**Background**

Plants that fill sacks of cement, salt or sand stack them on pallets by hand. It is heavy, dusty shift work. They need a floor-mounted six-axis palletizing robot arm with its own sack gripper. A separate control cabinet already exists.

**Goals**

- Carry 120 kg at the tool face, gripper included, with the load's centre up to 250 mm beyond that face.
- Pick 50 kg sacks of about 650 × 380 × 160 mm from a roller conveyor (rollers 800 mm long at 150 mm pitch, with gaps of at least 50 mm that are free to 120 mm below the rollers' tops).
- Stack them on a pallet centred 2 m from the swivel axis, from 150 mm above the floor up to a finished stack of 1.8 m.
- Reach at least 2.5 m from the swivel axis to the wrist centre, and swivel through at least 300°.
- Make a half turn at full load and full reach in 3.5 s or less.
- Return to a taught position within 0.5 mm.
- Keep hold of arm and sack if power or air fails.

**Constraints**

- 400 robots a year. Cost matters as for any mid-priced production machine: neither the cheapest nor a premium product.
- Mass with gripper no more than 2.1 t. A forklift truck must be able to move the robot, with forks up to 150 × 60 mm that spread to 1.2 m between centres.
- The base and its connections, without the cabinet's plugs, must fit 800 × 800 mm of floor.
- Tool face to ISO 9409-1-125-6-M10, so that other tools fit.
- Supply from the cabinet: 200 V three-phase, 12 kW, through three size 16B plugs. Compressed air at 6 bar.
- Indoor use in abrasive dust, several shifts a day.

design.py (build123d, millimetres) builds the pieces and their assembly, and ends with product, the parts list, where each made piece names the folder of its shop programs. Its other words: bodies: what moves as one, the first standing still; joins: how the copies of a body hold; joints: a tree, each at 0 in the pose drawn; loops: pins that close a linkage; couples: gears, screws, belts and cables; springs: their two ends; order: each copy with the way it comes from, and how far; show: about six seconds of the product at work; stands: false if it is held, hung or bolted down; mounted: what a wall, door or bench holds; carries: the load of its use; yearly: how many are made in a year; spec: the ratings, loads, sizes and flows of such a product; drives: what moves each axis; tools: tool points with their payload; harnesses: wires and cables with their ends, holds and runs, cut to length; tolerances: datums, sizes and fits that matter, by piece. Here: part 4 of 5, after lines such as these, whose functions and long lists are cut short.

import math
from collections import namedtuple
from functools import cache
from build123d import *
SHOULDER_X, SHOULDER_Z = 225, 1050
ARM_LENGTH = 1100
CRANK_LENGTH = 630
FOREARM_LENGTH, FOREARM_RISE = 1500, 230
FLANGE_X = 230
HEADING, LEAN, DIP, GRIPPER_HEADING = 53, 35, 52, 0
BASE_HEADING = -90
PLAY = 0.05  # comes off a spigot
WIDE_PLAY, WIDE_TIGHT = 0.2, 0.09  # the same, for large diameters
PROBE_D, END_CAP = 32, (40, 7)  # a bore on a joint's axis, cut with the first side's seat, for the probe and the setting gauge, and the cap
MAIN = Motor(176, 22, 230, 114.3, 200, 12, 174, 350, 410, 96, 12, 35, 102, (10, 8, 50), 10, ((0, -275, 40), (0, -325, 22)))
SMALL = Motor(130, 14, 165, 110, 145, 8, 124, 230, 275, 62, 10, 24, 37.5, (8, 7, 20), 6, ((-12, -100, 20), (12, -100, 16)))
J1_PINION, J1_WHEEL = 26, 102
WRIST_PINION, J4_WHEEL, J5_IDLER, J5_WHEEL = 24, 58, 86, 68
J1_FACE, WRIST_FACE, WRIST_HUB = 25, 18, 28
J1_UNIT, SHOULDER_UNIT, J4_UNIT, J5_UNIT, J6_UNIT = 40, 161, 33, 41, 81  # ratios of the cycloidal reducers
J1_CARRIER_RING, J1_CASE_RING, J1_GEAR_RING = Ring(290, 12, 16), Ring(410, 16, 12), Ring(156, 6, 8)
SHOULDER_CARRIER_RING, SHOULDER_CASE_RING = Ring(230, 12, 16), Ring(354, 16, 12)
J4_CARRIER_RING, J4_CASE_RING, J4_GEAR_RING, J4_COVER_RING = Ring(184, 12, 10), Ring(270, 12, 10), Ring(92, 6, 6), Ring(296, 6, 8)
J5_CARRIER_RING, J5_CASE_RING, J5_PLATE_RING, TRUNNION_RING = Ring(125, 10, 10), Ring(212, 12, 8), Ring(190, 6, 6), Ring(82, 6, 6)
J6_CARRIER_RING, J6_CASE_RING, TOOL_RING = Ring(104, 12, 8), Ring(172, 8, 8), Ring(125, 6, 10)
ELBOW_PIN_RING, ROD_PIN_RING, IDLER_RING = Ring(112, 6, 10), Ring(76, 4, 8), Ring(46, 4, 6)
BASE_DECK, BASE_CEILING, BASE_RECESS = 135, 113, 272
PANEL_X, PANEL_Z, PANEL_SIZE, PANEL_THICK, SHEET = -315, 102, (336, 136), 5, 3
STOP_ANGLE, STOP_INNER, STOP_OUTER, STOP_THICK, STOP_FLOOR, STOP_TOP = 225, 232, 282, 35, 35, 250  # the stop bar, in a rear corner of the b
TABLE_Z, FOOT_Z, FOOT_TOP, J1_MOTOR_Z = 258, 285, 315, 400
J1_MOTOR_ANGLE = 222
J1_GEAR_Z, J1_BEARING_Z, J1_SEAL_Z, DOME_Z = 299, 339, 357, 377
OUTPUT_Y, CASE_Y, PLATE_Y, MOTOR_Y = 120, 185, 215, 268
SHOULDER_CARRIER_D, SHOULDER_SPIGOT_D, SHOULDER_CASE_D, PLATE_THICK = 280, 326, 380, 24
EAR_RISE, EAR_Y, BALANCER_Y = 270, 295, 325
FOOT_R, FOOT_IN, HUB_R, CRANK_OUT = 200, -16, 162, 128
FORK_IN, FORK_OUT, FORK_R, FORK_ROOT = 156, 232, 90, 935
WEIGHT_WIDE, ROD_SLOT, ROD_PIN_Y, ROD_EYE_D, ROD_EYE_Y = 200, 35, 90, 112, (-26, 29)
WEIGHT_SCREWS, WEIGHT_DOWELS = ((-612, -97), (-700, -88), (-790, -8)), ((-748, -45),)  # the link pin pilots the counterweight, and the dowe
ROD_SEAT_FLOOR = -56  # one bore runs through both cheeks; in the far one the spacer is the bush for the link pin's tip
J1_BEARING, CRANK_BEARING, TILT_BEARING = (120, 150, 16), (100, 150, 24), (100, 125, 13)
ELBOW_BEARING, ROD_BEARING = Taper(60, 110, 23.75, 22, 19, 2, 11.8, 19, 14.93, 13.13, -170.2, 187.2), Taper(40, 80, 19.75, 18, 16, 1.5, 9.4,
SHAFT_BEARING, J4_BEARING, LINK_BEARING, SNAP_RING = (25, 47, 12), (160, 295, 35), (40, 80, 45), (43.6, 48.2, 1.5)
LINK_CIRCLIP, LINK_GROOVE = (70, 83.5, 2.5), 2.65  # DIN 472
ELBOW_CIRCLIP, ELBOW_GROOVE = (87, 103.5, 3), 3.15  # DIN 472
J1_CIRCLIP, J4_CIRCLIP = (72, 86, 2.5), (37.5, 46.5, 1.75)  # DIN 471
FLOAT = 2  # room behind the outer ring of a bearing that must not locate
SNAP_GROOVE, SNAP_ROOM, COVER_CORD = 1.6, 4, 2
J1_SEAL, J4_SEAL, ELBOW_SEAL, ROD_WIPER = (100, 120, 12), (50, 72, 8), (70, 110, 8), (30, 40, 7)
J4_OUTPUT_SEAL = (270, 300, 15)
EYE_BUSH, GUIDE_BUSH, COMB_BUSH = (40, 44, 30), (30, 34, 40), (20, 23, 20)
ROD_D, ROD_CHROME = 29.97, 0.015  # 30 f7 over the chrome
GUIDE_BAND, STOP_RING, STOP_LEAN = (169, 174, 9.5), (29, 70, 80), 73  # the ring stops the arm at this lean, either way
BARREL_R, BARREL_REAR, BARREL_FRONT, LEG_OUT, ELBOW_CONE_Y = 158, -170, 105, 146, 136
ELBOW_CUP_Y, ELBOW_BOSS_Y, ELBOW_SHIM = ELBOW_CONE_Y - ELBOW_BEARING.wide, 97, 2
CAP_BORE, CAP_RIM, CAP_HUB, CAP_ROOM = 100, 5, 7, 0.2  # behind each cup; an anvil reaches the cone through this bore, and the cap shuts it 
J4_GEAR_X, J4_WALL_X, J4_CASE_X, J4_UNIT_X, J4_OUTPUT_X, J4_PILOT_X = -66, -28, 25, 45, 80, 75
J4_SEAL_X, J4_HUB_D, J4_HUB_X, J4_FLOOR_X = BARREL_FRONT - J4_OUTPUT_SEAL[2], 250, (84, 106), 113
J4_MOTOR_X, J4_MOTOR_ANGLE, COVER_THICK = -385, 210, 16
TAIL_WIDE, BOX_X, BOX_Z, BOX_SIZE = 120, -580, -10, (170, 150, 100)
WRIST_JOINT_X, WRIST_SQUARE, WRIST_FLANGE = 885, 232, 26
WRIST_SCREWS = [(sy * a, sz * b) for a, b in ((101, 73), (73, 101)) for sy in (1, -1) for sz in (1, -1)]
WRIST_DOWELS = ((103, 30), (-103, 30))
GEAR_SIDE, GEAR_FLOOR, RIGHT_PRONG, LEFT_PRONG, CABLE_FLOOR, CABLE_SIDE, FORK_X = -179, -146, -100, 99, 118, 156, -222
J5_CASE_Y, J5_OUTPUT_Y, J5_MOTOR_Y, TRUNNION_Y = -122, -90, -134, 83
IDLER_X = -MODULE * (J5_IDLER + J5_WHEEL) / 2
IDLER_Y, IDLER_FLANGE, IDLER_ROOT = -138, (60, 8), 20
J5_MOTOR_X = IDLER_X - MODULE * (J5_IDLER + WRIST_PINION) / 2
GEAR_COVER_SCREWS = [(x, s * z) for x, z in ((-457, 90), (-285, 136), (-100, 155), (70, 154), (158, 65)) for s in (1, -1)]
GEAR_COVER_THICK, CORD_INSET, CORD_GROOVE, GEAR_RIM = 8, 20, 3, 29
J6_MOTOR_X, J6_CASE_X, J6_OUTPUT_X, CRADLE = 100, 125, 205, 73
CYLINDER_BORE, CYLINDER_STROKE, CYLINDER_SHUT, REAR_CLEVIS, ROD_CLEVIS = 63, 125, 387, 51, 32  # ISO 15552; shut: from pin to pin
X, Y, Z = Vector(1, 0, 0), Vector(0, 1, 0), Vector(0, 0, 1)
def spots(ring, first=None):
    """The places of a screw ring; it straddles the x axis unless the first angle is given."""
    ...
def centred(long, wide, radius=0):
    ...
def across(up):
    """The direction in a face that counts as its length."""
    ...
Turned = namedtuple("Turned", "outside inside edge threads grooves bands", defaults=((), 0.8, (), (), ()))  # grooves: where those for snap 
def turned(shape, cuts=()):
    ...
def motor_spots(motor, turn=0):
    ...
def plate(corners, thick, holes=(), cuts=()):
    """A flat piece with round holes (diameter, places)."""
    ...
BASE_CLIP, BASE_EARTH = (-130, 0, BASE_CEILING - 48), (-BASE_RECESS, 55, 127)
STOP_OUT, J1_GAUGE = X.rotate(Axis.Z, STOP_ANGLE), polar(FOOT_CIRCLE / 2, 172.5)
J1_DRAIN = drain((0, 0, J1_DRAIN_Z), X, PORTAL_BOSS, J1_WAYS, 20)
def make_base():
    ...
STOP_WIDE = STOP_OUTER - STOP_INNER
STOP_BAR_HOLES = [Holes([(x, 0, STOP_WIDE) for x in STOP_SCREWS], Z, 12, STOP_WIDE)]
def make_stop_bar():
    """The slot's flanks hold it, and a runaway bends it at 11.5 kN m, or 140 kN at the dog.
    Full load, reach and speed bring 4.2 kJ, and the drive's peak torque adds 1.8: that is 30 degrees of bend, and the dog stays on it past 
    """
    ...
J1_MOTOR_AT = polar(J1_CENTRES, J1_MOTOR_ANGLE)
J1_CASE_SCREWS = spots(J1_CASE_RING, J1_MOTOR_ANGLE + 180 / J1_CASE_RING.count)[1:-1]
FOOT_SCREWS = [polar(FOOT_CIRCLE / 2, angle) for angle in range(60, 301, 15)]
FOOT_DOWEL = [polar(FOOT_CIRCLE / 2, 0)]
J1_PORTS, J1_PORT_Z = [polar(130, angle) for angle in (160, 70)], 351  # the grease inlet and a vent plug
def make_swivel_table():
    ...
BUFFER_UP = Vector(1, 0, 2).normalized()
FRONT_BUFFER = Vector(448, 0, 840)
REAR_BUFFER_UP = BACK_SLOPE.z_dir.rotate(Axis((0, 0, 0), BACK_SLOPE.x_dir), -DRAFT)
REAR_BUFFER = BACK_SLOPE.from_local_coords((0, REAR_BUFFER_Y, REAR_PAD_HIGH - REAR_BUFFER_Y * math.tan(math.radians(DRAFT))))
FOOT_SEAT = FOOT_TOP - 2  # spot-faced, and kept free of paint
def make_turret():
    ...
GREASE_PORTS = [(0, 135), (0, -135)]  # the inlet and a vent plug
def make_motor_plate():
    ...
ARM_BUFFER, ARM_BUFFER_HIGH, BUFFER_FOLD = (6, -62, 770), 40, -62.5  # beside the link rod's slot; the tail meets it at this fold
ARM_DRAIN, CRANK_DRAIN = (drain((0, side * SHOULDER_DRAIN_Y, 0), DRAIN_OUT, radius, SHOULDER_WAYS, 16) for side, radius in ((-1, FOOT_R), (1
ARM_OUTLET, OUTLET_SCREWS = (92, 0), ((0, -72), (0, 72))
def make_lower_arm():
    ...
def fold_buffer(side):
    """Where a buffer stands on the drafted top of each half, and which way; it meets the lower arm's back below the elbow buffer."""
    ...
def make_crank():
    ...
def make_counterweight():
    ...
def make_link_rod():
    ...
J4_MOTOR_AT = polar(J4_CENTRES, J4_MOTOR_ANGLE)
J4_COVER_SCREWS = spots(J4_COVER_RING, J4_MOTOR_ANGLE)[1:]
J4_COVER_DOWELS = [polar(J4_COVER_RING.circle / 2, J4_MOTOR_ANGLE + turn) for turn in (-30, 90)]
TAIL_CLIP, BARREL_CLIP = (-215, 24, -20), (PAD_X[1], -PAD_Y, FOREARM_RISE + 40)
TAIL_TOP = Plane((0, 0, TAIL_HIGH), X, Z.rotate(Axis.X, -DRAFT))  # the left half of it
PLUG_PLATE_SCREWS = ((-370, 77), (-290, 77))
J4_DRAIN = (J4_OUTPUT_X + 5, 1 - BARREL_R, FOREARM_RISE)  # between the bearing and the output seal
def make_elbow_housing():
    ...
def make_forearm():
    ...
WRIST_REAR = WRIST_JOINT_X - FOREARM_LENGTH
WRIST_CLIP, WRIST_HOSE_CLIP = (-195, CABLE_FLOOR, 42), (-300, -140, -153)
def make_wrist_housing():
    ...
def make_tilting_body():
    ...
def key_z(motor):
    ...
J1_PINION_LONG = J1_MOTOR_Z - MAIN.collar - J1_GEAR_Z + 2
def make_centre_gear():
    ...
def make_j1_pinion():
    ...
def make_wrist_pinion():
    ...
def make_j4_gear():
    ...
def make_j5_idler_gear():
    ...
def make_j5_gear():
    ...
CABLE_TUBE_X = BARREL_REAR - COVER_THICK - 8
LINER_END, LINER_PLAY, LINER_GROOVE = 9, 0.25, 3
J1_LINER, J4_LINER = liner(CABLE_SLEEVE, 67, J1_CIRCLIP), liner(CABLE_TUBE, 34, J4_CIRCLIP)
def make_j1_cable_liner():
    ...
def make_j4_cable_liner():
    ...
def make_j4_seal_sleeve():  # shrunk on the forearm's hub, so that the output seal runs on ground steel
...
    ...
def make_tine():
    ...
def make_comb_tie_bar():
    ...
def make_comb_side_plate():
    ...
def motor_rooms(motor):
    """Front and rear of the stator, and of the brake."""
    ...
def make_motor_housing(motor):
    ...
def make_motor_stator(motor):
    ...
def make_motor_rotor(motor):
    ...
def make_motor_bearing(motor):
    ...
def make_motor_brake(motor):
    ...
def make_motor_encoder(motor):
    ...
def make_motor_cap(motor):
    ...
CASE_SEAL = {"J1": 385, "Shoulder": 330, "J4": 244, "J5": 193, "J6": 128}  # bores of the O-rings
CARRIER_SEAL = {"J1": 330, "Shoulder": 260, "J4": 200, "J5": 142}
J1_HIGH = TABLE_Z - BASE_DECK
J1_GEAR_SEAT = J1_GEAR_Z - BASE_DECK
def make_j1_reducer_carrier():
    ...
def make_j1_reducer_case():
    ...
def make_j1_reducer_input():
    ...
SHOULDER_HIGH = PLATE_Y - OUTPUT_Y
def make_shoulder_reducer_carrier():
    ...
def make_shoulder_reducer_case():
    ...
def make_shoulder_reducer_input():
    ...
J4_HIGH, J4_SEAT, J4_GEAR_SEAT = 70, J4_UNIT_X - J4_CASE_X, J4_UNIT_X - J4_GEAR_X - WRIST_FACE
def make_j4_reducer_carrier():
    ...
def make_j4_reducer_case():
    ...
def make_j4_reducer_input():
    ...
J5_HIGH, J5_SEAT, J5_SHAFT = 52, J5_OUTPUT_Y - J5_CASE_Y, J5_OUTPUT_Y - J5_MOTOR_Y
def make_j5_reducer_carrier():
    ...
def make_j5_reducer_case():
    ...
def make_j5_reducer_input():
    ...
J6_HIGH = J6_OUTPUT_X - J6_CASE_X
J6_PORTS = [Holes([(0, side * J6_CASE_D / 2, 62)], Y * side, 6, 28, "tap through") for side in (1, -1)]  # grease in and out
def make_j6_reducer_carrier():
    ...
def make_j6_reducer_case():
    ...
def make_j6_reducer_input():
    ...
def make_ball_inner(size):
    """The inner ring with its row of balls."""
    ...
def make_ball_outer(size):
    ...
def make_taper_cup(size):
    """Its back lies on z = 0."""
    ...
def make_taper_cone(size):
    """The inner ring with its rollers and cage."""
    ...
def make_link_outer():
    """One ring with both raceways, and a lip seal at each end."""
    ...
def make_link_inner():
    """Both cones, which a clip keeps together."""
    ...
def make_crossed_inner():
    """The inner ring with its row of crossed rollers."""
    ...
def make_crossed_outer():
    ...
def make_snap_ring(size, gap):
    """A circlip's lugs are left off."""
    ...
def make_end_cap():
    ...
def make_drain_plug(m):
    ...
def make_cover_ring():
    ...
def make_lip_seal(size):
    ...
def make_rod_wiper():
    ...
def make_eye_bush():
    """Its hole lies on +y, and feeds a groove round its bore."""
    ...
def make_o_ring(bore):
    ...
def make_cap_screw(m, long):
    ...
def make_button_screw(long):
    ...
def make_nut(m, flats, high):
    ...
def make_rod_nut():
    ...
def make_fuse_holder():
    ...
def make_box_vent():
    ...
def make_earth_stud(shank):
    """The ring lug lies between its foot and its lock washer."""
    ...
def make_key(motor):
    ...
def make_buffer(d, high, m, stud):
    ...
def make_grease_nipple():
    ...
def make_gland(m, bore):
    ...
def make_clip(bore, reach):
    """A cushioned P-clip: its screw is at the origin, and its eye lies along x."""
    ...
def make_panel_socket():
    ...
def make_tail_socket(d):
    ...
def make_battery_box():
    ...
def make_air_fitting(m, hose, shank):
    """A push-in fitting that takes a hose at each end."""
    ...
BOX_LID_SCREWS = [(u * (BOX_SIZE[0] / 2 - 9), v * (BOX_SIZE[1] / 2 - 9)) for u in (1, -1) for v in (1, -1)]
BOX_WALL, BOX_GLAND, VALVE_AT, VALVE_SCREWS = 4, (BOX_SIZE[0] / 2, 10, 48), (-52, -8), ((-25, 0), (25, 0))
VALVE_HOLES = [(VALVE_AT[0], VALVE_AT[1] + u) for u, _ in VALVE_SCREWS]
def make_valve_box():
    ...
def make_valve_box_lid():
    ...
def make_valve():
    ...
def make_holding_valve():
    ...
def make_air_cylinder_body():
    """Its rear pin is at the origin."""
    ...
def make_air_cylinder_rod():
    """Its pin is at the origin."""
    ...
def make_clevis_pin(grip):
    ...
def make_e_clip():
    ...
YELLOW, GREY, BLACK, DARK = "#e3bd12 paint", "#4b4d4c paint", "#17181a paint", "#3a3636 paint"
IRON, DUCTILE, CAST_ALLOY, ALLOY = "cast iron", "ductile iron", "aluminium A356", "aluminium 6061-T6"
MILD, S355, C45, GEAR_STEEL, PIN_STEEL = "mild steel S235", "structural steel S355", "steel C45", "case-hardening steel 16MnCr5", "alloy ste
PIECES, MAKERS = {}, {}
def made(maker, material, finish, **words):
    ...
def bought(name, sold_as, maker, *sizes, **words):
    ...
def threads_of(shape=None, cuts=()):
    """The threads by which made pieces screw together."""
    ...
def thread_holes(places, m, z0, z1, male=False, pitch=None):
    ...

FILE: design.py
for makers, *stock in (
    ((make_base,), DUCTILE, GREY),
    ((make_motor_plate, make_counterweight), IRON, YELLOW),
    ((make_swivel_table, make_turret, make_lower_arm, make_crank, make_link_rod), DUCTILE, YELLOW),
    ((make_tilting_body,), DUCTILE, BLACK),
    ((make_elbow_housing, make_forearm, make_wrist_housing, make_j4_neck), CAST_ALLOY, YELLOW),
    ((make_j1_pinion, make_centre_gear, make_wrist_pinion), GEAR_STEEL, "steel"),
    ((make_j4_gear, make_j5_idler_gear, make_j5_gear), PIN_STEEL, "steel"),
    ((make_elbow_pin, make_ear_pin, make_link_pin, make_idler_pin, make_stop_bar, make_j4_drive_shaft), PIN_STEEL, "blackened steel"),
    ((make_link_spacer, make_j4_coupling, make_trunnion, make_balancer_plate, make_centring_ring, make_j5_motor_plate, make_j4_seal_sleeve, make_crank_bearing_sleeve), C45, "blackened steel"),
    ((make_cable_sleeve, make_j4_cable_tube, make_elbow_cap), S355, "blackened steel"),
    ((make_tool_flange,), C45, "blackened steel"),
    ((make_j4_gear_cover, make_wrist_gear_cover, make_wrist_cable_cover), ALLOY, YELLOW),
    ((make_balancer_guide, make_upper_eye, make_j4_snout), S355, YELLOW),
    ((make_turret_hatch, make_turret_side_cover, make_arm_cable_plate, make_plug_plate), MILD, YELLOW),
    ((make_connector_panel,), MILD, GREY),
    ((make_cable_bar, make_clip_post, make_elbow_shim), MILD, "zinc steel"),
    ((make_spring_guide,), "PA6", "white plastic"),
    ((make_j1_cable_liner, make_j4_cable_liner), "PA6", "black plastic"),
    ((make_forklift_pocket, make_pocket_foot, make_pocket_shelf, make_pocket_gusset), S355, BLACK),
    ((make_gripper_hub, make_gripper_arch, make_gripper_rail, make_gripper_cross_rail, make_gripper_deck, make_cylinder_anchor, make_comb_lever, make_comb_tie_bar), MILD, DARK),
    ((make_comb_shaft, make_tine), S355, DARK),
    ((make_comb_block,), ALLOY, "aluminium"),
    ((make_comb_side_plate,), "stainless steel 304", "stainless steel"),
    ((make_outer_spring, make_inner_spring), "spring steel", "blackened steel"),
):
    for maker in makers:
        made(maker, *stock)
made(make_balancer_can, S355, YELLOW, threads=threads_of(CAN))
made(make_balancer_lid, S355, YELLOW, threads=threads_of(LID))
made(make_balancer_rod, C45, "chrome", threads=threads_of(PULL_ROD))
made(make_lower_eye, S355, YELLOW, threads=threads_of(cuts=LOWER_EYE_CUTS[-1:]))

MOTOR_NAMES = {MAIN: "Main motor", SMALL: "Wrist motor"}
for motor, sold_as, grams in (
    (MAIN, "AC servo motor 200 V, 30 A: 30 N m up to 1400 rpm, 4.5 kW from there to 3000 rpm, peak 90 N m; with shaft seal, spring brake 35 N m and absolute encoder", (7500, 11000, 9000, 300, 3000, 300, 200)),
    (SMALL, "AC servo motor 200 V, 10 A: 10 N m up to 1300 rpm, 1.4 kW from there to 3000 rpm, peak 30 N m; with shaft seal, spring brake 12 N m, absolute encoder and push-pull sockets", (2700, 3900, 2600, 120, 1000, 200, 100)),
):
    name = MOTOR_NAMES[motor]
    for part, maker, material, finish, weight in zip(
        ("housing", "stator", "rotor", "bearing", "brake", "encoder", "cap"),
        (make_motor_housing, make_motor_stator, make_motor_rotor, make_motor_bearing, make_motor_brake, make_motor_encoder, make_motor_cap),
        ("aluminium", "electrical steel and copper", "steel", "bearing steel", "steel", "aluminium", "PC"),
        (BLACK, "copper", "steel", "steel", "zinc steel", "aluminium", "#c8203c plastic"), grams,
    ):
        bought(f"{name} {part}", sold_as, maker, motor, material=material, finish=finish, grams=weight)
    PIECES[f"{name} rotor"]["threads"] = thread_holes([(0, 0)], motor.end_screw, motor.tip, motor.tip - 2.6 * motor.end_screw)
    bought(f"Key {motor.key[0]}", "parallel key DIN 6885 A {} x {} x {}".format(*motor.key), make_key, motor, material=C45, finish="steel", grams=round(math.prod(motor.key) * 0.0075))
bought("J6 motor cap", sold_as, make_motor_cap, SMALL, material="PC", finish="black plastic", grams=100)

for name, kind, ratio, rated, moment, parts in (
    ("J1", "hollow ", J1_UNIT, 4000, 20000, ((make_j1_reducer_case, 38), (make_j1_reducer_carrier, 42), (make_j1_reducer_input, 7))),
    ("Shoulder", "", SHOULDER_UNIT, 4400, 8800, ((make_shoulder_reducer_case, 19), (make_shoulder_reducer_carrier, 36), (make_shoulder_reducer_input, 1.6))),
    ("J4", "hollow ", J4_UNIT, 1170, 0, ((make_j4_reducer_case, 7), (make_j4_reducer_carrier, 12), (make_j4_reducer_input, 2))),
    ("J5", "", J5_UNIT, 780, 2100, ((make_j5_reducer_case, 3.5), (make_j5_reducer_carrier, 7), (make_j5_reducer_input, 0.5))),
    ("J6", "", J6_UNIT, 410, 1650, ((make_j6_reducer_case, 4), (make_j6_reducer_carrier, 5), (make_j6_reducer_input, 0.5))),
):
    for part, (maker, kilos) in zip(("case", "carrier", "input"), parts):
        bearings = f"sealed, with angular-contact main bearings for a moment of {moment} N m" if moment else "component set"
        bought(f"{name} reducer {part}", f"{kind}cycloidal reducer {ratio}:1, {rated} N m, {bearings}", maker, material="alloy steel", finish="blackened steel", grams=1000 * kilos)
PIECES["J1 reducer case"]["threads"] = thread_holes(J1_CASE_SCREWS, 12, J1_HIGH, J1_HIGH - 30)
PIECES["J1 reducer input"]["threads"] = thread_holes(spots(J1_GEAR_RING), 8, J1_GEAR_SEAT, J1_GEAR_SEAT - 19)
PIECES["J4 reducer input"]["threads"] = thread_holes(spots(J4_GEAR_RING), 6, J4_GEAR_SEAT, J4_GEAR_SEAT - 16)
PIECES["J5 reducer input"]["threads"] = thread_holes([(0, 0)], 6, J5_SHAFT + SMALL.tip, J5_SHAFT + SMALL.tip - 16)
PIECES["J6 reducer carrier"]["threads"] = thread_holes(spots(J6_CARRIER_RING), 8, 0, 19)
PIECES["J6 reducer case"]["threads"] = threads_of(cuts=J6_PORTS)

for name, number, size, grams in (
    ("Centre gear bearing", "61824", J1_BEARING, 600), ("Crank bearing", "6020-2RS C4", CRANK_BEARING, 1250), ("Tilt bearing", "61820-2RS C4", TILT_BEARING, 320),
    ("Gear bearing", "6005-2RS", SHAFT_BEARING, 80), ("Elbow bearing", "30212", ELBOW_BEARING, 880),
):
    tapered = number.startswith("30")
    for part, maker, share in zip(("outer ring", "inner ring"), *(((make_taper_cup, make_taper_cone), (0.33, 0.67)) if tapered else ((make_ball_outer, make_ball_inner), (0.5, 0.5)))):
        bought(f"{name} {part}", "{} bearing {}, {} x {} x {}".format("taper roller" if tapered else "deep groove ball", number, *size), maker, size,
               material="bearing steel 100Cr6", finish="ground steel", grams=round(grams * share))
for name, sold_as, rings in (
    ("Link bearing", "double-row taper roller bearing unit {} x {} x {}, preset, sealed and greased for life".format(*LINK_BEARING), ((make_link_outer, 420), (make_link_inner, 560))),
    ("J4 bearing", "bolted crossed roller bearing {} x {} x {}, static 173 kN and 19600 N m, sealed, with plain holes in both rings".format(*J4_BEARING), ((make_crossed_outer, 6550), (make_crossed_inner, 4850))),
):
    for part, (maker, grams) in zip(("outer ring", "inner ring"), rings):
        bought(f"{name} {part}", sold_as, maker, material="bearing steel 100Cr6", finish="ground steel", grams=grams)
for name, size in (("J1 lip seal", J1_SEAL), ("J4 lip seal", J4_SEAL), ("J4 output seal", J4_OUTPUT_SEAL), ("Elbow lip seal", ELBOW_SEAL)):
    bought(name, "rotary shaft seal {} x {} x {}".format(*size), make_lip_seal, size, material="rubber NBR", finish="black rubber", grams=size[0] // 2)
for name, kind, size in (("Guide bush", "PTFE-lined dry", GUIDE_BUSH), ("Comb bush", "bronze", COMB_BUSH)):
    bought(name, "wrapped {} bush {} x {} x {}".format(kind, *size), sleeve, *size, material="bronze", finish="bronze", grams=round(size[0] * size[2] / 18))
bought("Eye bush", "wrapped bronze bush {} x {} x {} with grease hole and groove".format(*EYE_BUSH), make_eye_bush, material="bronze", finish="bronze", grams=65)
bought("Rod wiper", "press-in rod wiper {} x {} x {}".format(*ROD_WIPER), make_rod_wiper, material="rubber NBR", finish="black rubber", grams=10)
bought("Guide band", "split piston guide ring 169 x 174 x 9.5, PTFE and bronze", sleeve, GUIDE_BAND[0] - 0.4, GUIDE_BAND[1] - 0.4, GUIDE_BAND[2], material="PTFE", finish="brown plastic", grams=40)
bought("Stop ring", "elastomer spring {} x {} x {}, polyurethane 90 Shore A".format(*STOP_RING), sleeve, ROD_D - WIDE_TIGHT, *STOP_RING[1:], material="polyurethane 90 shore a", finish="red plastic", grams=310)

CLIPS = {"Main clip": (29, 30), "Arm clip": (19, 24), "Forearm clip": (12, 18), "Wrist clip": (9, 18)}  # bore, and from screw to eye
for name, size in CLIPS.items():
    bought(name, f"cushioned P-clip {size[0]} x 15", make_clip, *size, material="steel", finish="zinc steel", grams=size[0])
for name, m, bore in (("Hatch gland", 50, 14), ("Arm gland", 40, 18.5), ("Wrist gland", 40, 12.5), ("Box gland", 32, 11)):  # with the split insert out, the plugs pass
    bought(name, f"split cable gland M{m} x 1.5, its insert closed to {bore}", make_gland, m, bore, material="PA6", finish="black plastic", grams=m, threads=thread_holes([(0, 0)], m, 0, -10, True, 1.5))
LOCK_NUTS = {12: (15, 2.8, 2.3), 16: (19, 2.8, 3.1), 32: (36, 4, 12), 40: (46, 5, 26.5), 50: (60, 5, 49)}  # across flats, height, grams
for m, (flats, high, grams) in LOCK_NUTS.items():
    bought(f"Lock nut M{m}", f"hex lock nut M{m} x 1.5", make_nut, m, flats, high, material="brass", finish="nickel", grams=grams, threads=thread_holes([(0, 0)], m, 0, high, False, 1.5))
for name, m, bore, shank in (("Air inlet", 16, 8, 18), ("Air outlet", 12, 6, 14)):
    bought(name, f"push-in bulkhead fitting M{m} for {bore} mm hose", make_air_fitting, m, bore, shank, material="brass", finish="nickel", grams=2 * m,
           threads=thread_holes([(0, 0)], m, 0, -shank, True, 1.5))
for name, bore, outside, thick in (("Gear washer", 6.6, 32, 3), ("Pinion washer", 11, 44, 5), ("Eye washer", 13.5, 56, 5)):
    bought(name, f"shaft end washer {bore} x {outside} x {thick}", sleeve, bore, outside, thick, material="steel", finish="blackened steel", grams=round(outside ** 2 * thick / 170))
bought("Dowel", "ISO2338 10x30", turned, Turned([(10, 30)]))
bought("Rod nut", "ISO7040 M20", make_rod_nut)
bought("Snap ring", "snap ring for bores SB 47, 1.5 thick", make_snap_ring, SNAP_RING, 6, material="spring steel", finish="blackened steel", grams=4)
for name, sold_as, size, gap, grams in (("Link circlip", "internal circlip DIN 472 80 x 2.5", LINK_CIRCLIP, 16, 22), ("Elbow circlip", "internal circlip DIN 472 100 x 3", ELBOW_CIRCLIP, 20, 42),
                                        ("J1 liner circlip", "external circlip DIN 471 75 x 2.5", J1_CIRCLIP, 4, 26), ("J4 liner circlip", "external circlip DIN 471 40 x 1.75", J4_CIRCLIP, 3, 7)):
    bought(name, sold_as, make_snap_ring, size, gap, material="spring steel", finish="blackened steel", grams=grams)
bought("End cap", "rubber-coated sealing cap {} x {}".format(*END_CAP), make_end_cap, material="rubber NBR on steel", finish="black rubber", grams=12)
for m in (16, 20):
    bought(f"Drain plug M{m}, thread sealant", f"ISO4026 M{m}x{m}", make_drain_plug, m, finish="blackened steel")
bought("Wrist washer", "ISO7089 M12", sleeve, 13, 24, 2.5)
bought("Cover O-ring", "O-ring 505 x 2, laid to the shape of its groove", make_cover_ring, material="rubber NBR", finish="black rubber", grams=6)
bought("Buffer", "rubber buffer 50 x 20 with stud M10 x 10", make_buffer, 50, 20, 10, 10, material="rubber NR on steel", finish="black rubber", grams=80, threads=thread_holes([(0, 0)], 10, 0, -10, True))
bought("Elbow buffer", f"polyurethane buffer 50 x {ARM_BUFFER_HIGH} with stud M10 x 10", make_buffer, 50, ARM_BUFFER_HIGH, 10, 10, material="polyurethane 90 shore a", finish="black rubber", grams=130,
       threads=thread_holes([(0, 0)], 10, 0, -10, True))
bought("Fold buffer", "polyurethane buffer 80 x 80 with stud M12 x 18", make_buffer, 80, 80, 12, 18, material="polyurethane 90 shore a", finish="black rubber", grams=560, threads=thread_holes([(0, 0)], 12, 0, -18, True))
bought("Grease nipple", "grease nipple DIN 71412 A M6", make_grease_nipple, material="steel", finish="zinc steel", grams=3, threads=thread_holes([(0, 0)], 6, 0, -5.5, True))
SOCKETS = {"power": (12, 40, 690), "auxiliary": (32, 16, 500), "signal": (40, 10, 250)}  # contacts, amps, volts; each has two earth terminals besides
for name, size in SOCKETS.items():
    bought(f"{name.capitalize()} socket", "heavy-duty bulkhead housing, size 16B, with a crimp insert of {} contacts, {} A, {} V".format(*size), make_panel_socket, material="aluminium", finish="grey paint", grams=260)
for name, sold_as, d in (("Drive socket", "M17, 6 + PE, 14 A", 17), ("Encoder socket", "M12, 8 pins, screened", 13)):
    bought(name, f"panel socket {sold_as}, with thread M16 x 1.5", make_tail_socket, d, material="brass", finish="nickel", grams=2 * d, threads=thread_holes([(0, 0)], 16, 0, -10, True, 1.5))
bought("Earth stud", "earthing weld stud M6 with serrated lock washer and nut", make_earth_stud, 0, material="steel", finish="copper", grams=8)
bought("Base earth stud", "earthing screw-in stud M6 with serrated lock washer and nut", make_earth_stud, 10, material="brass", finish="nickel", grams=10, threads=thread_holes([(0, 0)], 6, 0, -10, True))
bought("Battery fuse", "panel fuse holder with fuse 5 x 20, 0.5 A", make_fuse_holder, material="PA6", finish="black plastic", grams=8, threads=thread_holes([(0, 0)], 12, 0, -12, True, 1.5))
bought("Exhaust vent", "sintered bronze silencer M12 x 1.5", make_box_vent, material="brass", finish="bronze", grams=12, threads=thread_holes([(0, 0)], 12, 0, -9, True, 1.5))
bought("Battery box", "battery box with four 1.5 V D cells, 6 V, for the encoders", make_battery_box, material="ABS", finish="black plastic", grams=700)
bought("Valve box", "die-cast enclosure 170 x 150 x 104", make_valve_box, material="aluminium", finish=YELLOW, grams=1200,
       threads=thread_holes(BOX_LID_SCREWS, 4, BOX_SIZE[2], BOX_SIZE[2] - 14) + thread_holes(VALVE_HOLES, 4, BOX_WALL + 4, 0))
bought("Valve box lid", "lid for the die-cast enclosure 170 x 150", make_valve_box_lid, material="aluminium", finish=YELLOW, grams=270)
bought("Gripper valve", "5/2 solenoid valve 24 V 3 W with spring return and push-in fittings", make_valve, material="aluminium", finish="aluminium", grams=200)
bought("Holding valve", "double pilot-operated check valve G1/8, with a silenced quick exhaust at each inlet, and two straight and two Y push-in fittings for 6 mm hose", make_holding_valve,
       material="aluminium", finish="aluminium", grams=290)
for part, maker, material, finish, weight in (("body", make_air_cylinder_body, "aluminium", "anodised aluminium", 2150), ("rod", make_air_cylinder_rod, "steel", "chrome", 1070)):
    bought(f"Air cylinder {part}", "ISO air cylinder 63 x 125 with clevises and flow controls, 1870 N at 6 bar", maker, material=material, finish=finish, grams=weight)
for name, grip in (("Anchor pin", REAR_CLEVIS), ("Lever pin", ROD_CLEVIS)):
    bought(name, f"clevis pin {CLEVIS_PIN} x {grip + 5} with groove", make_clevis_pin, grip, material="steel", finish="zinc steel", grams=2 * grip)
bought("Pin clip", "DIN6799 12", make_e_clip)
bought("Load plate", "self-adhesive aluminium plate 100 x 30 x 1, engraved: one sack, 50 kg at most", plate, centred(100, 30, 3), 1, material="aluminium", finish="aluminium", grams=8)


# ======== The frames of the links, as they stand

def face_at(at, up, x=None):
    """A place whose z points along up."""
    return Plane(at, x or across(up), up).location


def spot(frame, *point):
    return tuple(round(v, 3) for v in (frame * Pos(*point or (0, 0, 0))).position)


def way(frame, direction=Z):
    return tuple(round(v, 7) for v in (frame * Pos(direction)).position - frame.position)


FLIP = Rot(180, 0, 0)
BASE = Rot(0, 0, BASE_HEADING)
TURRET = Rot(0, 0, HEADING)
PIVOT = TURRET * Pos(SHOULDER_X, 0, SHOULDER_Z)
ARM = PIVOT * Rot(0, LEAN, 0)
CRANK = PIVOT * Rot(0, DIP, 0)
LINK = CRANK * Pos(-CRANK_LENGTH, 0, 0) * Rot(0, LEAN - DIP, 0)
ELBOW = ARM * Pos(0, 0, ARM_LENGTH) * Rot(0, DIP - LEAN, 0)
FOREARM = ELBOW * Pos(0, 0, FOREARM_RISE)
WRIST = FOREARM * Pos(FOREARM_LENGTH, 0, 0)
TILT = WRIST * Rot(0, 90 - DIP, 0)
GRIPPER = Pos((TILT * Pos(FLANGE_X, 0, 0)).position) * Rot(0, 0, GRIPPER_HEADING)
SIDES = {"right": -1, "left": 1}


# ======== Assembly: each call places copies on a body, and lists the step in which they go on

PLACES, BODIES, JOINS, JOINTS, COUPLES, LOOPS, SPRINGS = {}, {"base": []}, [], [], [], [], []
ORDER = [[]]  # the steps, and those of the groups that are being built aside


def copy(name, body, place):
    PLACES.setdefault(name, []).append(place)
    BODIES.setdefault(body, []).append(f"{name}-{len(PLACES[name])}")
    return BODIES[body][-1]


def step(copies, source, travel):
    ORDER[-1].append({"put": list(copies), **({"from": source, "travel": travel} if ORDER[-1] else {})})


def put(name, body, place, travel=60, source=Z, joined=()):
    """One copy, which comes along a direction of its own frame; joined: (other copy, kind)."""
    this = copy(name, body, place)
    step([this], way(place, source), travel)
    JOINS.extend([this, *join] for join in joined)
    return this


def aside():
    ORDER.append([])


def bring(group, source=None, travel=0, path=()):
    steps = ORDER.pop()
    ORDER[-1] += [{"group": group, "steps": steps}, {"put": ["@" + group], **({"path": path} if path else {"from": source, "travel": travel})}]


def screws(body, frame, z, places, m, long, button=False, sealed=False, deep=4):
    """Screws whose heads bear on the face at z, and which go in along -z."""
    lock = ", nylon patch" if m == 4 else ", thread lock"  # the liquid would crack the battery box
    lock *= long < 3 * m or sealed  # it holds short screws, and seals holes that lead out of a grease room
    if button:
        name = bought(f"Button screw M{m}x{long}{lock}", f"ISO7380 M{m}x{long}", make_button_screw, long, finish="blackened steel")
    else:
        name = bought(f"Screw M{m}x{long}{lock}", f"ISO4762 M{m}x{long}", make_cap_screw, m, long, finish="blackened steel")
    step([copy(name, body, frame * Pos(u, v, z)) for u, v, *_ in places], way(frame), long + deep)


def dowels(body, frame, z, places, holder):
    for u, v in places:
        put("Dowel", body, frame * Pos(u, v, z), 35, joined=[(holder, "press")])


def o_ring(body, frame, z, bore, side):
    """In its groove in the face at z, which looks along side."""
    put(bought(f"O-ring {bore:g}", f"ORING {bore:g}x3", make_o_ring, bore, material="rubber NBR"), body, frame * Pos(0, 0, z - 0.9 * side), 130, Z * side)


def drain_plug(body, frame, hole):
    put(f"Drain plug M{hole.d}, thread sealant", body, frame * face_at(hole.places[0], hole.up) * Pos(0, 0, -0.5), hole.d + 4)


def end_cap(body, seat, holder):
    put("End cap", body, seat * Pos(0, 0, -END_CAP[1] - 1), 30, joined=[(holder, "press")])


def line_tube(axis, body, frame, tube, size, circlip, travel):
    """The liner goes in from the far end with one circlip on. It is bedded in elastic sealant, which keeps dust out of the gap and stops it turning."""
    (_, near, _), (*_, far) = size.bands
    aside()
    lining = put(f"{axis} cable liner", body, frame, joined=[(tube, "glue")])
    put(f"{axis} liner circlip", body, frame * Pos(0, 0, far - circlip[2]), 20, joined=[(lining, "snap")])
    bring(f"{axis} liner", way(frame), travel)
    put(f"{axis} liner circlip", body, frame * Pos(0, 0, near), 20, -Z, [(lining, "snap")])


def bearing(name, outer, inner, place, source=Z, travel=40):
    rings = copy(f"{name} outer ring", outer, place), copy(f"{name} inner ring", inner, place)
    step(rings, way(place, source), travel)
    return rings


def hinge(name, on, moves, frame, axis=Z, limits=None, **words):
    JOINTS.append({"name": name, "type": "hinge", "on": on, "moves": moves, "at": spot(frame), "axis": way(frame, axis),
                   **({"range": [round(v, 2) for v in limits]} if limits else {}), **words})


def geared(follows, drive, ratio, *between, **words):
    COUPLES.append({"follows": follows, "drive": drive, "ratio": ratio, "between": between, **words})


def keyed(body, frame, motor, z):
    return put(f"Key {motor.key[0]}", body, frame * Pos(motor.shaft / 2 + 3 - motor.key[1], 0, z), 12, X)


def wrist_gear(name, body, frame):
    """A keyed gear with its washer and end screw, on a shaft end like a wrist motor's."""
    wheel = put(name, body, frame * Pos(0, 0, SMALL.collar), 40)
    put("Gear washer", body, frame * Pos(0, 0, SMALL.collar + WRIST_HUB), 10)
    screws(body, frame, SMALL.collar + WRIST_HUB + 3, [(0, 0)], 6, 16, True)
    return wheel


MOTORS = {}


def servo(axis, motor, body, frame, turn=0, cap=None):
    """A motor with its O-ring and key; its rotor is a body of its own."""
    name, rotor, (front, rear, _, brake) = MOTOR_NAMES[motor], f"{axis} rotor", motor_rooms(motor)
    parts = [copy(f"{name} {part}", body, frame * Pos(0, 0, z)) for part, z in (
        ("housing", 0), ("stator", rear + 2), ("bearing", front), ("bearing", rear - 14), ("brake", brake), ("encoder", -motor.length - 28))]
    parts += [copy(cap or f"{name} cap", body, frame * Pos(0, 0, -motor.length)), copy(f"{name} rotor", rotor, frame * Rot(0, 0, turn))]
    step(parts, way(frame), 0)
    o_ring(body, frame, 0, motor.spigot // 1 + 6, 1)
    keyed(rotor, frame * Rot(0, 0, turn), motor, key_z(motor))
    hinge(rotor, body, rotor, frame)
    MOTORS[axis] = {"size": motor, "frame": frame, "housing": parts[0], "by": [parts[1], parts[-1]]}


def bolt_motor(axis, body, long, *sideways, travel=130):
    motor, frame = MOTORS[axis]["size"], MOTORS[axis]["frame"]
    bring(f"{axis} motor", path=[way(frame, Z * -travel), *sideways])
    screws(body, frame * FLIP, motor.flange, motor_spots(motor), motor.screw, long)


def reducer(name, bodies, frames, source, travel, seat=()):
    """Case, carrier and input, with the O-rings that go on beforehand; seat: the face that has the case's, and the way it looks."""
    parts = [copy(f"{name} reducer {part}", body, frame) for part, body, frame in zip(("case", "carrier", "input"), bodies, frames)]
    aside()
    step(parts, way(frames[0], source), travel)
    if seat:
        o_ring(bodies[0], frames[0], seat[0], CASE_SEAL[name], seat[1])
    if name in CARRIER_SEAL:
        o_ring(bodies[1], frames[1], 0, CARRIER_SEAL[name], -1)
    bring(f"reducer of the {bodies[1]}", way(frames[0], source), travel)
    return parts


HOLDS, FOREARM_HOLDS, HOSE_HOLDS = {}, {}, {}


def clip(hold, name, body, frame, holds=HOLDS):
    bore, reach = CLIPS[name]
    holds[hold] = {"by": put(name, body, frame, 20), "at": spot(frame, 0, -reach, bore / 2 + 2.6), "along": way(frame, X)}
    screws(body, frame, 3, [(0, 0)], 6, 12)


def lock_nut(m, body, frame, wall, opening=None):
    """Behind a wall; in a box it comes in through the opening."""
    ORDER[-1].append({"put": [copy(f"Lock nut M{m}", body, frame * Pos(0, 0, -wall - LOCK_NUTS[m][1]))], "path": [way(frame, Z * -16), *([opening] if opening else [])]})


def gland(hold, name, m, body, frame, wall, opening=None):
    HOLDS[hold] = {"by": put(name, body, frame, 20), "at": spot(frame, 0, 0, 16), "along": way(frame)}
    lock_nut(m, body, frame, wall, opening)


def cable_plate(hold, name, body, frame):
    aside()
    put("Arm cable plate", body, frame)
    gland(hold, name, 40, body, frame * Pos(0, 0, SHEET), SHEET)
    bring(f"{hold} plate", way(frame), 40)
    screws(body, frame, SHEET, OUTLET_SCREWS, 6, 12)


# ---- Base and J1
base = put("Base", "base", BASE)
tube = put("Cable sleeve", "base", BASE * Pos(0, 0, BASE_CEILING), 130, joined=[(base, "press")])
line_tube("J1", "base", BASE * Pos(0, 0, BASE_CEILING - LINER_END), tube, J1_LINER, J1_CIRCLIP, 290)
drain_plug("base", BASE, J1_DRAIN[0])
EARTH = BASE * face_at(BASE_EARTH, -X)
put("Base earth stud", "base", EARTH)

hinge("J1", "base", "turret", TURRET, Z, [limit + BASE_HEADING - HEADING for limit in (-170, 170)])
centre = TURRET * Rot(0, 0, J1_MOTOR_ANGLE + 180 / J1_WHEEL)
case, carrier, shaft = reducer("J1", ("turret", "base", "J1 input"), [frame * Pos(0, 0, BASE_DECK) for frame in (TURRET, BASE, centre)], Z, 260)
screws("base", BASE, TABLE_Z - 23, spots(J1_CARRIER_RING, 0), 16, 120, sealed=True)
wheel = put("Centre gear", "J1 input", centre * Pos(0, 0, J1_GEAR_Z), 90)

screws("J1 input", centre, J1_GEAR_Z + J1_FACE, spots(J1_GEAR_RING), 8, 40)
bearing("Centre gear bearing", "turret", "J1 input", TURRET * Pos(0, 0, J1_BEARING_Z), Z, 50)
o_ring("turret", TURRET, TABLE_Z, CASE_SEAL["J1"], 1)
aside()
table = put("Swivel table", "turret", TURRET)
put("J1 lip seal", "turret", TURRET * Pos(0, 0, J1_SEAL_Z + J1_SEAL[2]) * FLIP, 130, joined=[(table, "press")])
dowels("turret", TURRET, FOOT_Z - 15, FOOT_DOWEL, table)
bring("table", way(TURRET), 150)
screws("turret", TURRET, FOOT_Z - 7, J1_CASE_SCREWS, 12, 45)
put("Grease nipple", "turret", TURRET * Pos(*J1_PORTS[0], J1_PORT_Z), 10)
screws("turret", TURRET, J1_PORT_Z, J1_PORTS[1:], 6, 12)

# ---- Turret
aside()
turret = put("Turret", "turret", TURRET)
for at, up in ((FRONT_BUFFER, BUFFER_UP), (REAR_BUFFER, REAR_BUFFER_UP)):
    put("Buffer", "turret", TURRET * face_at(at, up), 20)
for label, side in SIDES.items():
    put("Ear pin", "turret", PIVOT * face_at((0, side * EAR_PIN_Y, EAR_RISE), Y * side), joined=[(turret, "press")])
bring("turret", way(TURRET), 560)
for at in FOOT_SCREWS:
    screws("turret", TURRET, FOOT_SEAT, [at], 16, 55)
frame = BASE * face_at(STOP_OUT * STOP_INNER + Z * STOP_FLOOR, STOP_OUT, Z)
put("Stop bar", "base", frame, 180)  # from outside, as when it is changed
screws("base", frame, STOP_WIDE, STOP_BAR_HOLES[0].places, 10, 70)
frame = TURRET * Pos(*J1_MOTOR_AT, J1_MOTOR_Z) * Rot(0, 0, J1_MOTOR_ANGLE + 90) * FLIP
aside()
servo("J1", MAIN, "turret", frame, turn=90)
pinion = put("J1 pinion", "J1 rotor", frame * Rot(0, 0, 90) * Pos(0, 0, MAIN.collar), 100)
put("Pinion washer", "J1 rotor", frame * Pos(0, 0, MAIN.collar + J1_PINION_LONG), 10)
screws("J1 rotor", frame, MAIN.collar + J1_PINION_LONG + 5, [(0, 0)], 10, 25)
bolt_motor("J1", "turret", 40, way(TURRET, X * -400))
hinge("J1 input", "turret", "J1 input", TURRET * Pos(0, 0, J1_GEAR_Z))
geared("J1 input", "J1", J1_UNIT, shaft, carrier, unit=True)
geared("J1 rotor", "J1 input", J1_WHEEL / J1_PINION, pinion, wheel)

# ---- Lower arm and crank, joined on their bearing and hoisted between the cheeks
LEANS, DIPS, FOLDS = (-68, 72), (-30, 105), (-62, 66)  # J2 and J3 are listed as free of each other, but the controller keeps dip less lean within FOLDS
hinge("J2", "turret", "lower arm", ARM, Y, [limit - LEAN for limit in LEANS], after={"J3": 4 - DIP})
hinge("J3", "turret", "crank", CRANK, Y, [limit - DIP for limit in DIPS])
aside()
arm = put("Lower arm", "lower arm", ARM)
# The gantry may leave the crank bearing's seats 0.075 and 0.06 off the axis. So its sleeve and its inner ring each lie in 0.1 of retaining compound,
# which sets while a gauge holds them true within 0.01: a plug in the link's reducer seat, with a ground spindle through the bore.
put("Crank bearing sleeve", "lower arm", ARM * face_at((0, FOOT_IN - CRANK_BEARING[2] - FLOAT, 0), Y), 200, joined=[(arm, "glue")])
end_cap("lower arm", ARM * face_at((0, -OUTPUT_Y, 0), -Y), arm)
drain_plug("lower arm", ARM, ARM_DRAIN[0])
put("Elbow buffer", "lower arm", ARM * face_at(ARM_BUFFER, -X), 20)
cable_plate("arm top", "Arm gland", "lower arm", ARM * Pos(*ARM_OUTLET, FORK_ROOT))
aside()
crank = put("Crank", "crank", CRANK)
drain_plug("crank", CRANK, CRANK_DRAIN[0])
rings = bearing("Crank bearing", "lower arm", "crank", ARM * face_at((0, FOOT_IN - CRANK_BEARING[2], 0), Y), -Z)
JOINS.append([rings[1], crank, "glue"])  # the outer ring floats, as both reducers locate their links
end_cap("crank", CRANK * face_at((0, OUTPUT_Y, 0), Y), crank)
bring("crank", way(CRANK, Y), 300)
bring("lower arm and crank", way(TURRET), 600)
# The J2 reducer's register alone sets the axis. The crank, still slung, centres the J3 reducer in the play of its seat; the plate's screws then clamp it there.
for axis, side, link, link_frame in (("J2", -1, "lower arm", ARM), ("J3", 1, "crank", CRANK)):
    seat = face_at((0, side * OUTPUT_Y, 0), Y * side)
    frame = PIVOT * face_at((0, side * MOTOR_Y, 0), -Y * side, -Z)
    case, carrier, shaft = reducer("Shoulder", ("turret", link, f"{axis} rotor"), (PIVOT * seat, link_frame * seat, PIVOT * face_at((0, side * OUTPUT_Y, 0), Y * side, -Z)), Z, 200)
    screws(link, link_frame * seat, SHOULDER_HIGH - 18, spots(SHOULDER_CARRIER_RING), 16, 100)
    o_ring("turret", PIVOT * seat, SHOULDER_HIGH, CASE_SEAL["Shoulder"], 1)
    lid = PIVOT * seat * Pos(0, 0, SHOULDER_HIGH)
    put("Motor plate", "turret", lid, 100)
    screws("turret", lid, PLATE_THICK, spots(SHOULDER_CASE_RING), 12, 75)
    put("Grease nipple", "turret", lid * Pos(*GREASE_PORTS[side > 0], PLATE_THICK + 7), 10)
    screws("turret", lid, PLATE_THICK + 7, [GREASE_PORTS[side < 0]], 6, 12)
    aside()
    servo(axis, MAIN, "turret", frame)
    bolt_motor(axis, "turret", 40)
    geared(f"{axis} rotor", axis, -side * SHOULDER_UNIT, shaft, carrier, unit=True)

# ---- Elbow housing with the J4 drive and the forearm
hinge("elbow", "lower arm", "elbow housing", ELBOW, Y, [limit + LEAN - DIP for limit in FOLDS])
hinge("J4", "elbow housing", "forearm", FOREARM * Pos(BARREL_FRONT, 0, 0), X, (-300, 300))
aside()
housing = put("Elbow housing", "elbow housing", ELBOW)
clip("barrel", "Forearm clip", "elbow housing", ELBOW * face_at(BARREL_CLIP, -Y, -X), HOSE_HOLDS)
seat = FOREARM * face_at((J4_UNIT_X, 0, 0), -X)
centre = FOREARM * face_at((J4_GEAR_X, 0, 0), X) * Rot(0, 0, J4_MOTOR_ANGLE + 180 / J4_WHEEL)
case, carrier, shaft = reducer("J4", ("elbow housing", "forearm", "J4 input"), (seat, seat, centre * Pos(0, 0, J4_UNIT_X - J4_GEAR_X) * FLIP), -Z, 130, (J4_SEAT, 1))
o_ring("elbow housing", seat, 0, CASE_SEAL["J4"], -1)
bearing("J4 bearing", "elbow housing", "forearm", seat * FLIP)  # it carries the forearm, and runs in the reducer's grease
screws("elbow housing", seat * FLIP, J4_BEARING[2] - 11, spots(J4_CASE_RING), 10, 70)
put("J4 output seal", "elbow housing", FOREARM * face_at((BARREL_FRONT, 0, 0), -X), 30, -Z, [(housing, "press")])
screws("elbow housing", ELBOW * face_at(J4_DRAIN, -Y), 0, [(0, 0)], 8, 12)
aside()
forearm = put("Forearm", "forearm", FOREARM)
o_ring("forearm", seat, -J4_BEARING[2], CARRIER_SEAL["J4"], 1)
tube = put("J4 cable tube", "forearm", FOREARM * face_at((CABLE_TUBE_X, 0, 0), X), 70, -Z, [(forearm, "press")])
put("J4 seal sleeve", "forearm", FOREARM * face_at((J4_HUB_X[0], 0, 0), X), 320, -Z, [(forearm, "press")])
dowels("forearm", FOREARM * face_at((WRIST_JOINT_X, 0, 0), X), -15, WRIST_DOWELS, forearm)
bring("forearm", way(FOREARM, X), 360)
screws("forearm", seat, J4_HIGH - 11, spots(J4_CARRIER_RING), 10, 120)
wheel = put("J4 gear", "J4 input", centre, 230, -Z)
screws("J4 input", centre * FLIP, 0, spots(J4_GEAR_RING), 6, 30)
lid = FOREARM * face_at((BARREL_REAR - COVER_THICK, 0, 0), X)
dowels("elbow housing", lid * FLIP, -COVER_THICK - 21, [(u, -v) for u, v in J4_COVER_DOWELS], housing)
frame = FOREARM * face_at((J4_MOTOR_X, *J4_MOTOR_AT), X)
line = frame * Rot(0, 0, J4_MOTOR_ANGLE)
aside()
cover = put("J4 gear cover", "elbow housing", lid)
put("J4 lip seal", "elbow housing", lid * Pos(0, 0, COVER_THICK - J4_SEAL[2]), 20, joined=[(cover, "press")])
put("Grease nipple", "elbow housing", lid * Pos(*J4_PORTS[0]) * FLIP, 10)
screws("elbow housing", lid * Pos(*J4_PORTS[1]) * FLIP, 0, [(0, 0)], 6, 12)
snout = put("J4 snout", "elbow housing", lid * Pos(*J4_MOTOR_AT, -SNOUT_SEAT), SNOUT_LONG, -Z)
neck = put("J4 neck", "elbow housing", frame, 20, -Z)
JOINS += [[cover, housing, "glue"], [snout, cover, "glue"], [neck, snout, "glue"]]  # flange sealant only; the screws hold them
screws("elbow housing", lid * Pos(*J4_MOTOR_AT), COVER_THICK - 9, NECK_SCREWS, 8, 35, sealed=True)
aside()
put("J4 drive shaft", "J4 rotor", line * Pos(0, 0, J4_SHAFT_X - J4_MOTOR_X))
rings = bearing("Gear bearing", "elbow housing", "J4 rotor", line * Pos(0, 0, J4_BEARING_X - SHAFT_BEARING[2] - J4_MOTOR_X), Z, 45)
JOINS.append([rings[0], snout, "press"])
for seat in J4_SHAFT_KEYS:
    keyed("J4 rotor", line, SMALL, J4_SHAFT_X - J4_MOTOR_X + seat.at[2])
bring("J4 drive shaft", way(frame), 360)
put("Snap ring", "elbow housing", frame * Pos(0, 0, J4_BEARING_X + PLAY - J4_MOTOR_X), 35, joined=[(snout, "snap")])
pinion = wrist_gear("Wrist pinion", "J4 rotor", line * Pos(0, 0, J4_BEARING_X - SMALL.collar - J4_MOTOR_X))
bring("J4 gear cover", way(frame, -Z), 240)
screws("elbow housing", lid * FLIP, 0, [(u, -v) for u, v in J4_COVER_SCREWS], 8, 30)
line_tube("J4", "forearm", FOREARM * face_at((CABLE_TUBE_X - LINER_END, 0, 0), X), tube, J4_LINER, J4_CIRCLIP, 1100)
aside()
servo("J4", SMALL, "elbow housing", frame, turn=J4_MOTOR_ANGLE)
put("J4 coupling", "J4 rotor", line * Pos(0, 0, SMALL.collar), 35)
bolt_motor("J4", "elbow housing", 30, travel=80)
PLUG_PLATE = ELBOW * TAIL_TOP.location
aside()
put("Plug plate", "elbow housing", PLUG_PLATE)
put("Clip post", "elbow housing", PLUG_PLATE * Pos(*POST_AT, SHEET), 20)
screws("elbow housing", PLUG_PLATE * Pos(*POST_AT) * FLIP, 0, [(0, 0)], 6, 16)
JUNCTIONS = {}
for name, at in TAIL_SOCKETS.items():
    JUNCTIONS[name] = put(f"{name[3:].capitalize()} socket", "elbow housing", PLUG_PLATE * Pos(*at, SHEET), 20)
    lock_nut(16, "elbow housing", PLUG_PLATE * Pos(*at, SHEET), SHEET)
bring("plug plate", path=[way(PLUG_PLATE, Z * 25), way(PLUG_PLATE, Y * 200)])
screws("elbow housing", PLUG_PLATE, SHEET, PLUG_PLATE_SCREWS, 6, 12)
hinge("J4 input", "elbow housing", "J4 input", centre)
geared("J4 input", "J4", J4_UNIT, shaft, carrier, unit=True)
geared("J4 rotor", "J4 input", -J4_WHEEL / WRIST_PINION, pinion, wheel)
cones = {}
for side in SIDES.values():
    frame = ELBOW * face_at((0, side * ELBOW_CUP_Y, 0), Y * side)
    cones[side] = bearing("Elbow bearing", "elbow housing", "lower arm", frame)[1]
    put("Elbow lip seal", "elbow housing", frame * Pos(0, 0, ELBOW_BEARING.wide + 1), 20, joined=[(housing, "press")])  # it keeps the cone in until the pin comes, and lets spent grease out
bring("elbow housing", way(ARM), 300)
for side in SIDES.values():  # while a pin is pressed in, an anvil between the legs backs its cone, so the rollers carry nothing
    frame = ARM * face_at((0, side * ELBOW_PIN_Y, ARM_LENGTH), Y * side)
    aside()
    put("Elbow pin", "lower arm", frame, joined=[(cones[side], "press")])
    put("Elbow shim", "lower arm", frame * Pos(0, 0, FORK_OUT - ELBOW_PIN_Y), 130, -Z)
    bring(f"elbow pin {(3 + side) // 2}", way(frame), 130)
    screws("lower arm", frame, ELBOW_FLANGE_Y + PIN_FLANGE - ELBOW_PIN_Y, spots(ELBOW_PIN_RING), 10, 40)
for side in SIDES.values():  # the caps come in between the legs, from the front
    lid = ELBOW * face_at((0, side * (ELBOW_CUP_Y - CAP_RIM - CAP_HUB), 0), Y * side)
    inward = [way(lid, Z * -40), way(ELBOW, X * 300)]
    aside()
    put("Elbow cap", "elbow housing", lid)
    put("Grease nipple", "elbow housing", lid * FLIP, 10)
    bring(f"elbow cap {(3 + side) // 2}", path=inward)
    circlip = copy("Elbow circlip", "elbow housing", lid * Pos(0, 0, CAP_HUB - CAP_ROOM - ELBOW_CIRCLIP[2]))
    ORDER[-1].append({"put": [circlip], "path": inward})
    JOINS.append([circlip, housing, "snap"])

# ---- Counterweight and link rod
hinge("link", "crank", "link rod", LINK, Y, [DIP - LEAN - limit for limit in FOLDS[::-1]])
LOOPS.append({"between": ["link rod", "elbow housing"], "at": spot(LINK, 0, 0, ARM_LENGTH), "axis": way(LINK, Y)})
dowels("crank", CRANK * face_at((0, 0, 0), -Y), -15, WEIGHT_DOWELS, crank)
put("Counterweight", "crank", CRANK, 60, -Y)
screws("crank", CRANK * face_at((0, 0, 0), Y), WEIGHT_WIDE - 30, [(x, -z) for x, z in WEIGHT_SCREWS], 16, 200)  # tightened once the link pin is in
for side in SIDES.values():
    put("Fold buffer", "crank", CRANK * face_at(*fold_buffer(side)), 20)
ends = [(body, frame * face_at((-CRANK_LENGTH, 0, 0), Y)) for body, frame in (("crank", CRANK), ("elbow housing", ELBOW))]
for body, frame in ends:
    put("Link spacer", body, frame * Pos(0, 0, ROD_SEAT_FLOOR), 270)
aside()
link = put("Link rod", "link rod", LINK)
for body, frame in ends:
    cup, cones[body] = bearing("Link bearing", "link rod", body, frame, Z, 60)
    JOINS.append([cup, link, "press"])
    put("Link circlip", "link rod", frame * Pos(0, 0, ROD_CONE_Y + PLAY), 20, joined=[(link, "snap")])
bring("link rod", path=[way(LINK, Y * 4), way(LINK, Z * 220), way(CRANK, -X * 500)])
for body, frame in ends:
    put("Link pin", body, frame * Pos(0, 0, ROD_PIN_END), 290, joined=[(cones[body], "press")])
    screws(body, frame, ROD_PIN_Y + PIN_FLANGE, spots(ROD_PIN_RING), 8, 30)

# ---- Wrist
hinge("J5", "forearm", "tilting body", TILT, Y, [limit - 90 + DIP for limit in (-130, 130)])  # the bare wrist's range; with the gripper and its hose on, the controller allows 105 each way
hinge("J6", "tilting body", "gripper", GRIPPER * Pos(0, 0, FLANGE_X - J6_OUTPUT_X), -Z, (-360, 360))
aside()
housing = put("Wrist housing", "forearm", WRIST)
clip("wrist", "Forearm clip", "forearm", WRIST * face_at(WRIST_HOSE_CLIP, -Z, -X), HOSE_HOLDS)
aside()
end_cap("tilting body", TILT * face_at((0, J5_OUTPUT_Y, 0), -Y), put("Tilting body", "tilting body", TILT))
seat, tool = TILT * face_at((J6_OUTPUT_X, 0, 0), -X), GRIPPER * Pos(0, 0, TOOL_THICK) * FLIP
case, carrier, shaft = reducer("J6", ("tilting body", "gripper", "J6 rotor"), (seat, GRIPPER * Pos(0, 0, FLANGE_X - J6_OUTPUT_X), seat), -Z, 40, (J6_HIGH, 1))
screws("tilting body", seat * FLIP, 30 - J6_HIGH, spots(J6_CASE_RING), 8, 45)
inlet, outlet = (seat * face_at(hole.places[0], hole.up) for hole in J6_PORTS)
put("Grease nipple", "tilting body", inlet, 10)
screws("tilting body", outlet, 0, [(0, 0)], 6, 8, True)
flange = put("Tool flange", "gripper", tool, 20)
screws("gripper", tool, TOOL_THICK - 11, spots(J6_CARRIER_RING), 8, 30)
dowels("gripper", tool, TOOL_THICK - 18, TOOL_DOWEL, flange)
aside()
servo("J6", SMALL, "tilting body", TILT * face_at((J6_MOTOR_X, 0, 0), X), cap="J6 motor cap")
bolt_motor("J6", "tilting body", 30, travel=250)
geared("J6 rotor", "J6", J6_UNIT, shaft, carrier, unit=True)
bring("tilting body", way(WRIST, X), 400)
seat = face_at((0, J5_OUTPUT_Y, 0), -Y)
case, carrier, shaft = reducer("J5", ("forearm", "tilting body", "J5 input"), (WRIST * seat, TILT * seat, WRIST * seat), Z, 100, (J5_SEAT, -1))
screws("tilting body", TILT * seat, J5_HIGH - 11, spots(J5_CARRIER_RING), 10, 55, sealed=True)
frame = TILT * face_at((0, TRUNNION_Y, 0), Y)
aside()
trunnion = put("Trunnion", "tilting body", frame)
rings = bearing("Tilt bearing", "forearm", "tilting body", WRIST * face_at((0, CABLE_FLOOR - TILT_BEARING[2], 0), Y), -Z)
JOINS.append([rings[1], trunnion, "press"])  # the outer ring floats, as the reducer locates the tilting body
bring("trunnion", way(frame), 80)
screws("tilting body", frame, TRUNNION.outside[-1][1] - 7, spots(TRUNNION_RING), 6, 40)
screws("forearm", WRIST * seat, J5_SEAT + 16, spots(J5_CASE_RING), 8, 35, sealed=True)  # last, once the trunnion's bearing has centred the reducer in the play of its seat
frame = WRIST * face_at((J5_MOTOR_X, J5_MOTOR_Y, 0), -Y, -X)
aside()
servo("J5", SMALL, "forearm", frame)
put("J5 motor plate", "forearm", frame, 45, joined=[(housing, "glue")])  # flange sealant only; the screws hold it
screws("forearm", frame * FLIP, SMALL.flange, motor_spots(SMALL), 8, 25, sealed=True)
pinion = wrist_gear("Wrist pinion", "J5 rotor", frame)
bring("J5 motor", way(frame), 330)
screws("forearm", frame, J5_PLATE_THICK, spots(J5_PLATE_RING), 6, 25, sealed=True)
frame = WRIST * face_at((IDLER_X, IDLER_Y, 0), -Y)
put("Idler pin", "forearm", frame * Pos(0, 0, -IDLER_ROOT), 70, joined=[(housing, "press")])
screws("forearm", frame, IDLER_FLANGE[1], spots(IDLER_RING), 6, 25, sealed=True)
aside()
idler = put("J5 idler gear", "J5 idler", frame * Pos(0, 0, IDLER_COLLAR - SNAP_ROOM) * Rot(0, 0, 180 / J5_IDLER))
rings = bearing("Gear bearing", "J5 idler", "forearm", frame * Pos(0, 0, IDLER_COLLAR), -Z)
JOINS.append([rings[0], idler, "press"])
put("Snap ring", "J5 idler", frame * Pos(0, 0, IDLER_COLLAR - PLAY) * FLIP, 10, joined=[(idler, "snap")])
bring("J5 idler", way(frame), 40)
put("Gear washer", "forearm", frame * Pos(0, 0, IDLER_COLLAR + SHAFT_BEARING[2]), 15)
screws("forearm", frame, IDLER_COLLAR + SHAFT_BEARING[2] + 3, [(0, 0)], 6, 16, True)
keyed("J5 input", WRIST * seat, SMALL, J5_SHAFT + key_z(SMALL))
wheel = wrist_gear("J5 gear", "J5 input", WRIST * seat * Pos(0, 0, J5_SHAFT))
hinge("J5 input", "forearm", "J5 input", WRIST * seat)
hinge("J5 idler", "forearm", "J5 idler", frame)
geared("J5 input", "J5", -J5_UNIT, shaft, carrier, unit=True)
geared("J5 idler", "J5 input", -J5_WHEEL / J5_IDLER, idler, wheel)
geared("J5 rotor", "J5 idler", -J5_IDLER / WRIST_PINION, pinion, idler)
frame = WRIST * face_at((0, GEAR_SIDE, 0), -Y)
aside()
put("Wrist gear cover", "forearm", frame * Pos(0, 0, GEAR_COVER_THICK) * FLIP)
put("Cover O-ring", "forearm", frame * Pos(0, 0, GEAR_COVER_GROOVE[0].deep - COVER_CORD / 2), 10, -Z)
bring("wrist gear cover", way(frame), 20)
screws("forearm", frame, GEAR_COVER_THICK, GEAR_COVER_SCREWS, 6, 20, True)
screws("forearm", frame, GEAR_COVER_THICK, WRIST_PORTS[:2], 6, 8, True)
put("Grease nipple", "forearm", frame * Pos(*WRIST_PORTS[2], GEAR_COVER_THICK), 10)
clip("wrist", "Wrist clip", "forearm", WRIST * face_at(WRIST_CLIP, Y, -X), FOREARM_HOLDS)  # the harness is laid in the wrist on the bench
cable_plate("bulkhead", "Wrist gland", "forearm", WRIST * face_at((WRIST_REAR, 0, 0), -X))  # the gland's cap stands out of the rear face
bring("wrist", way(WRIST, X), 60)  # a draw wire takes the four tail plugs through the forearm, one after another
frame = FOREARM * face_at((WRIST_JOINT_X - WRIST_FLANGE, 0, 0), -X)
for at in WRIST_SCREWS:
    put("Wrist washer", "forearm", frame * Pos(*at), 30)
    screws("forearm", frame, 2.5, [at], 12, 55)

# ---- Balancers
SPAN, SLANT = balancer_span(LEAN), balancer_lean(LEAN)
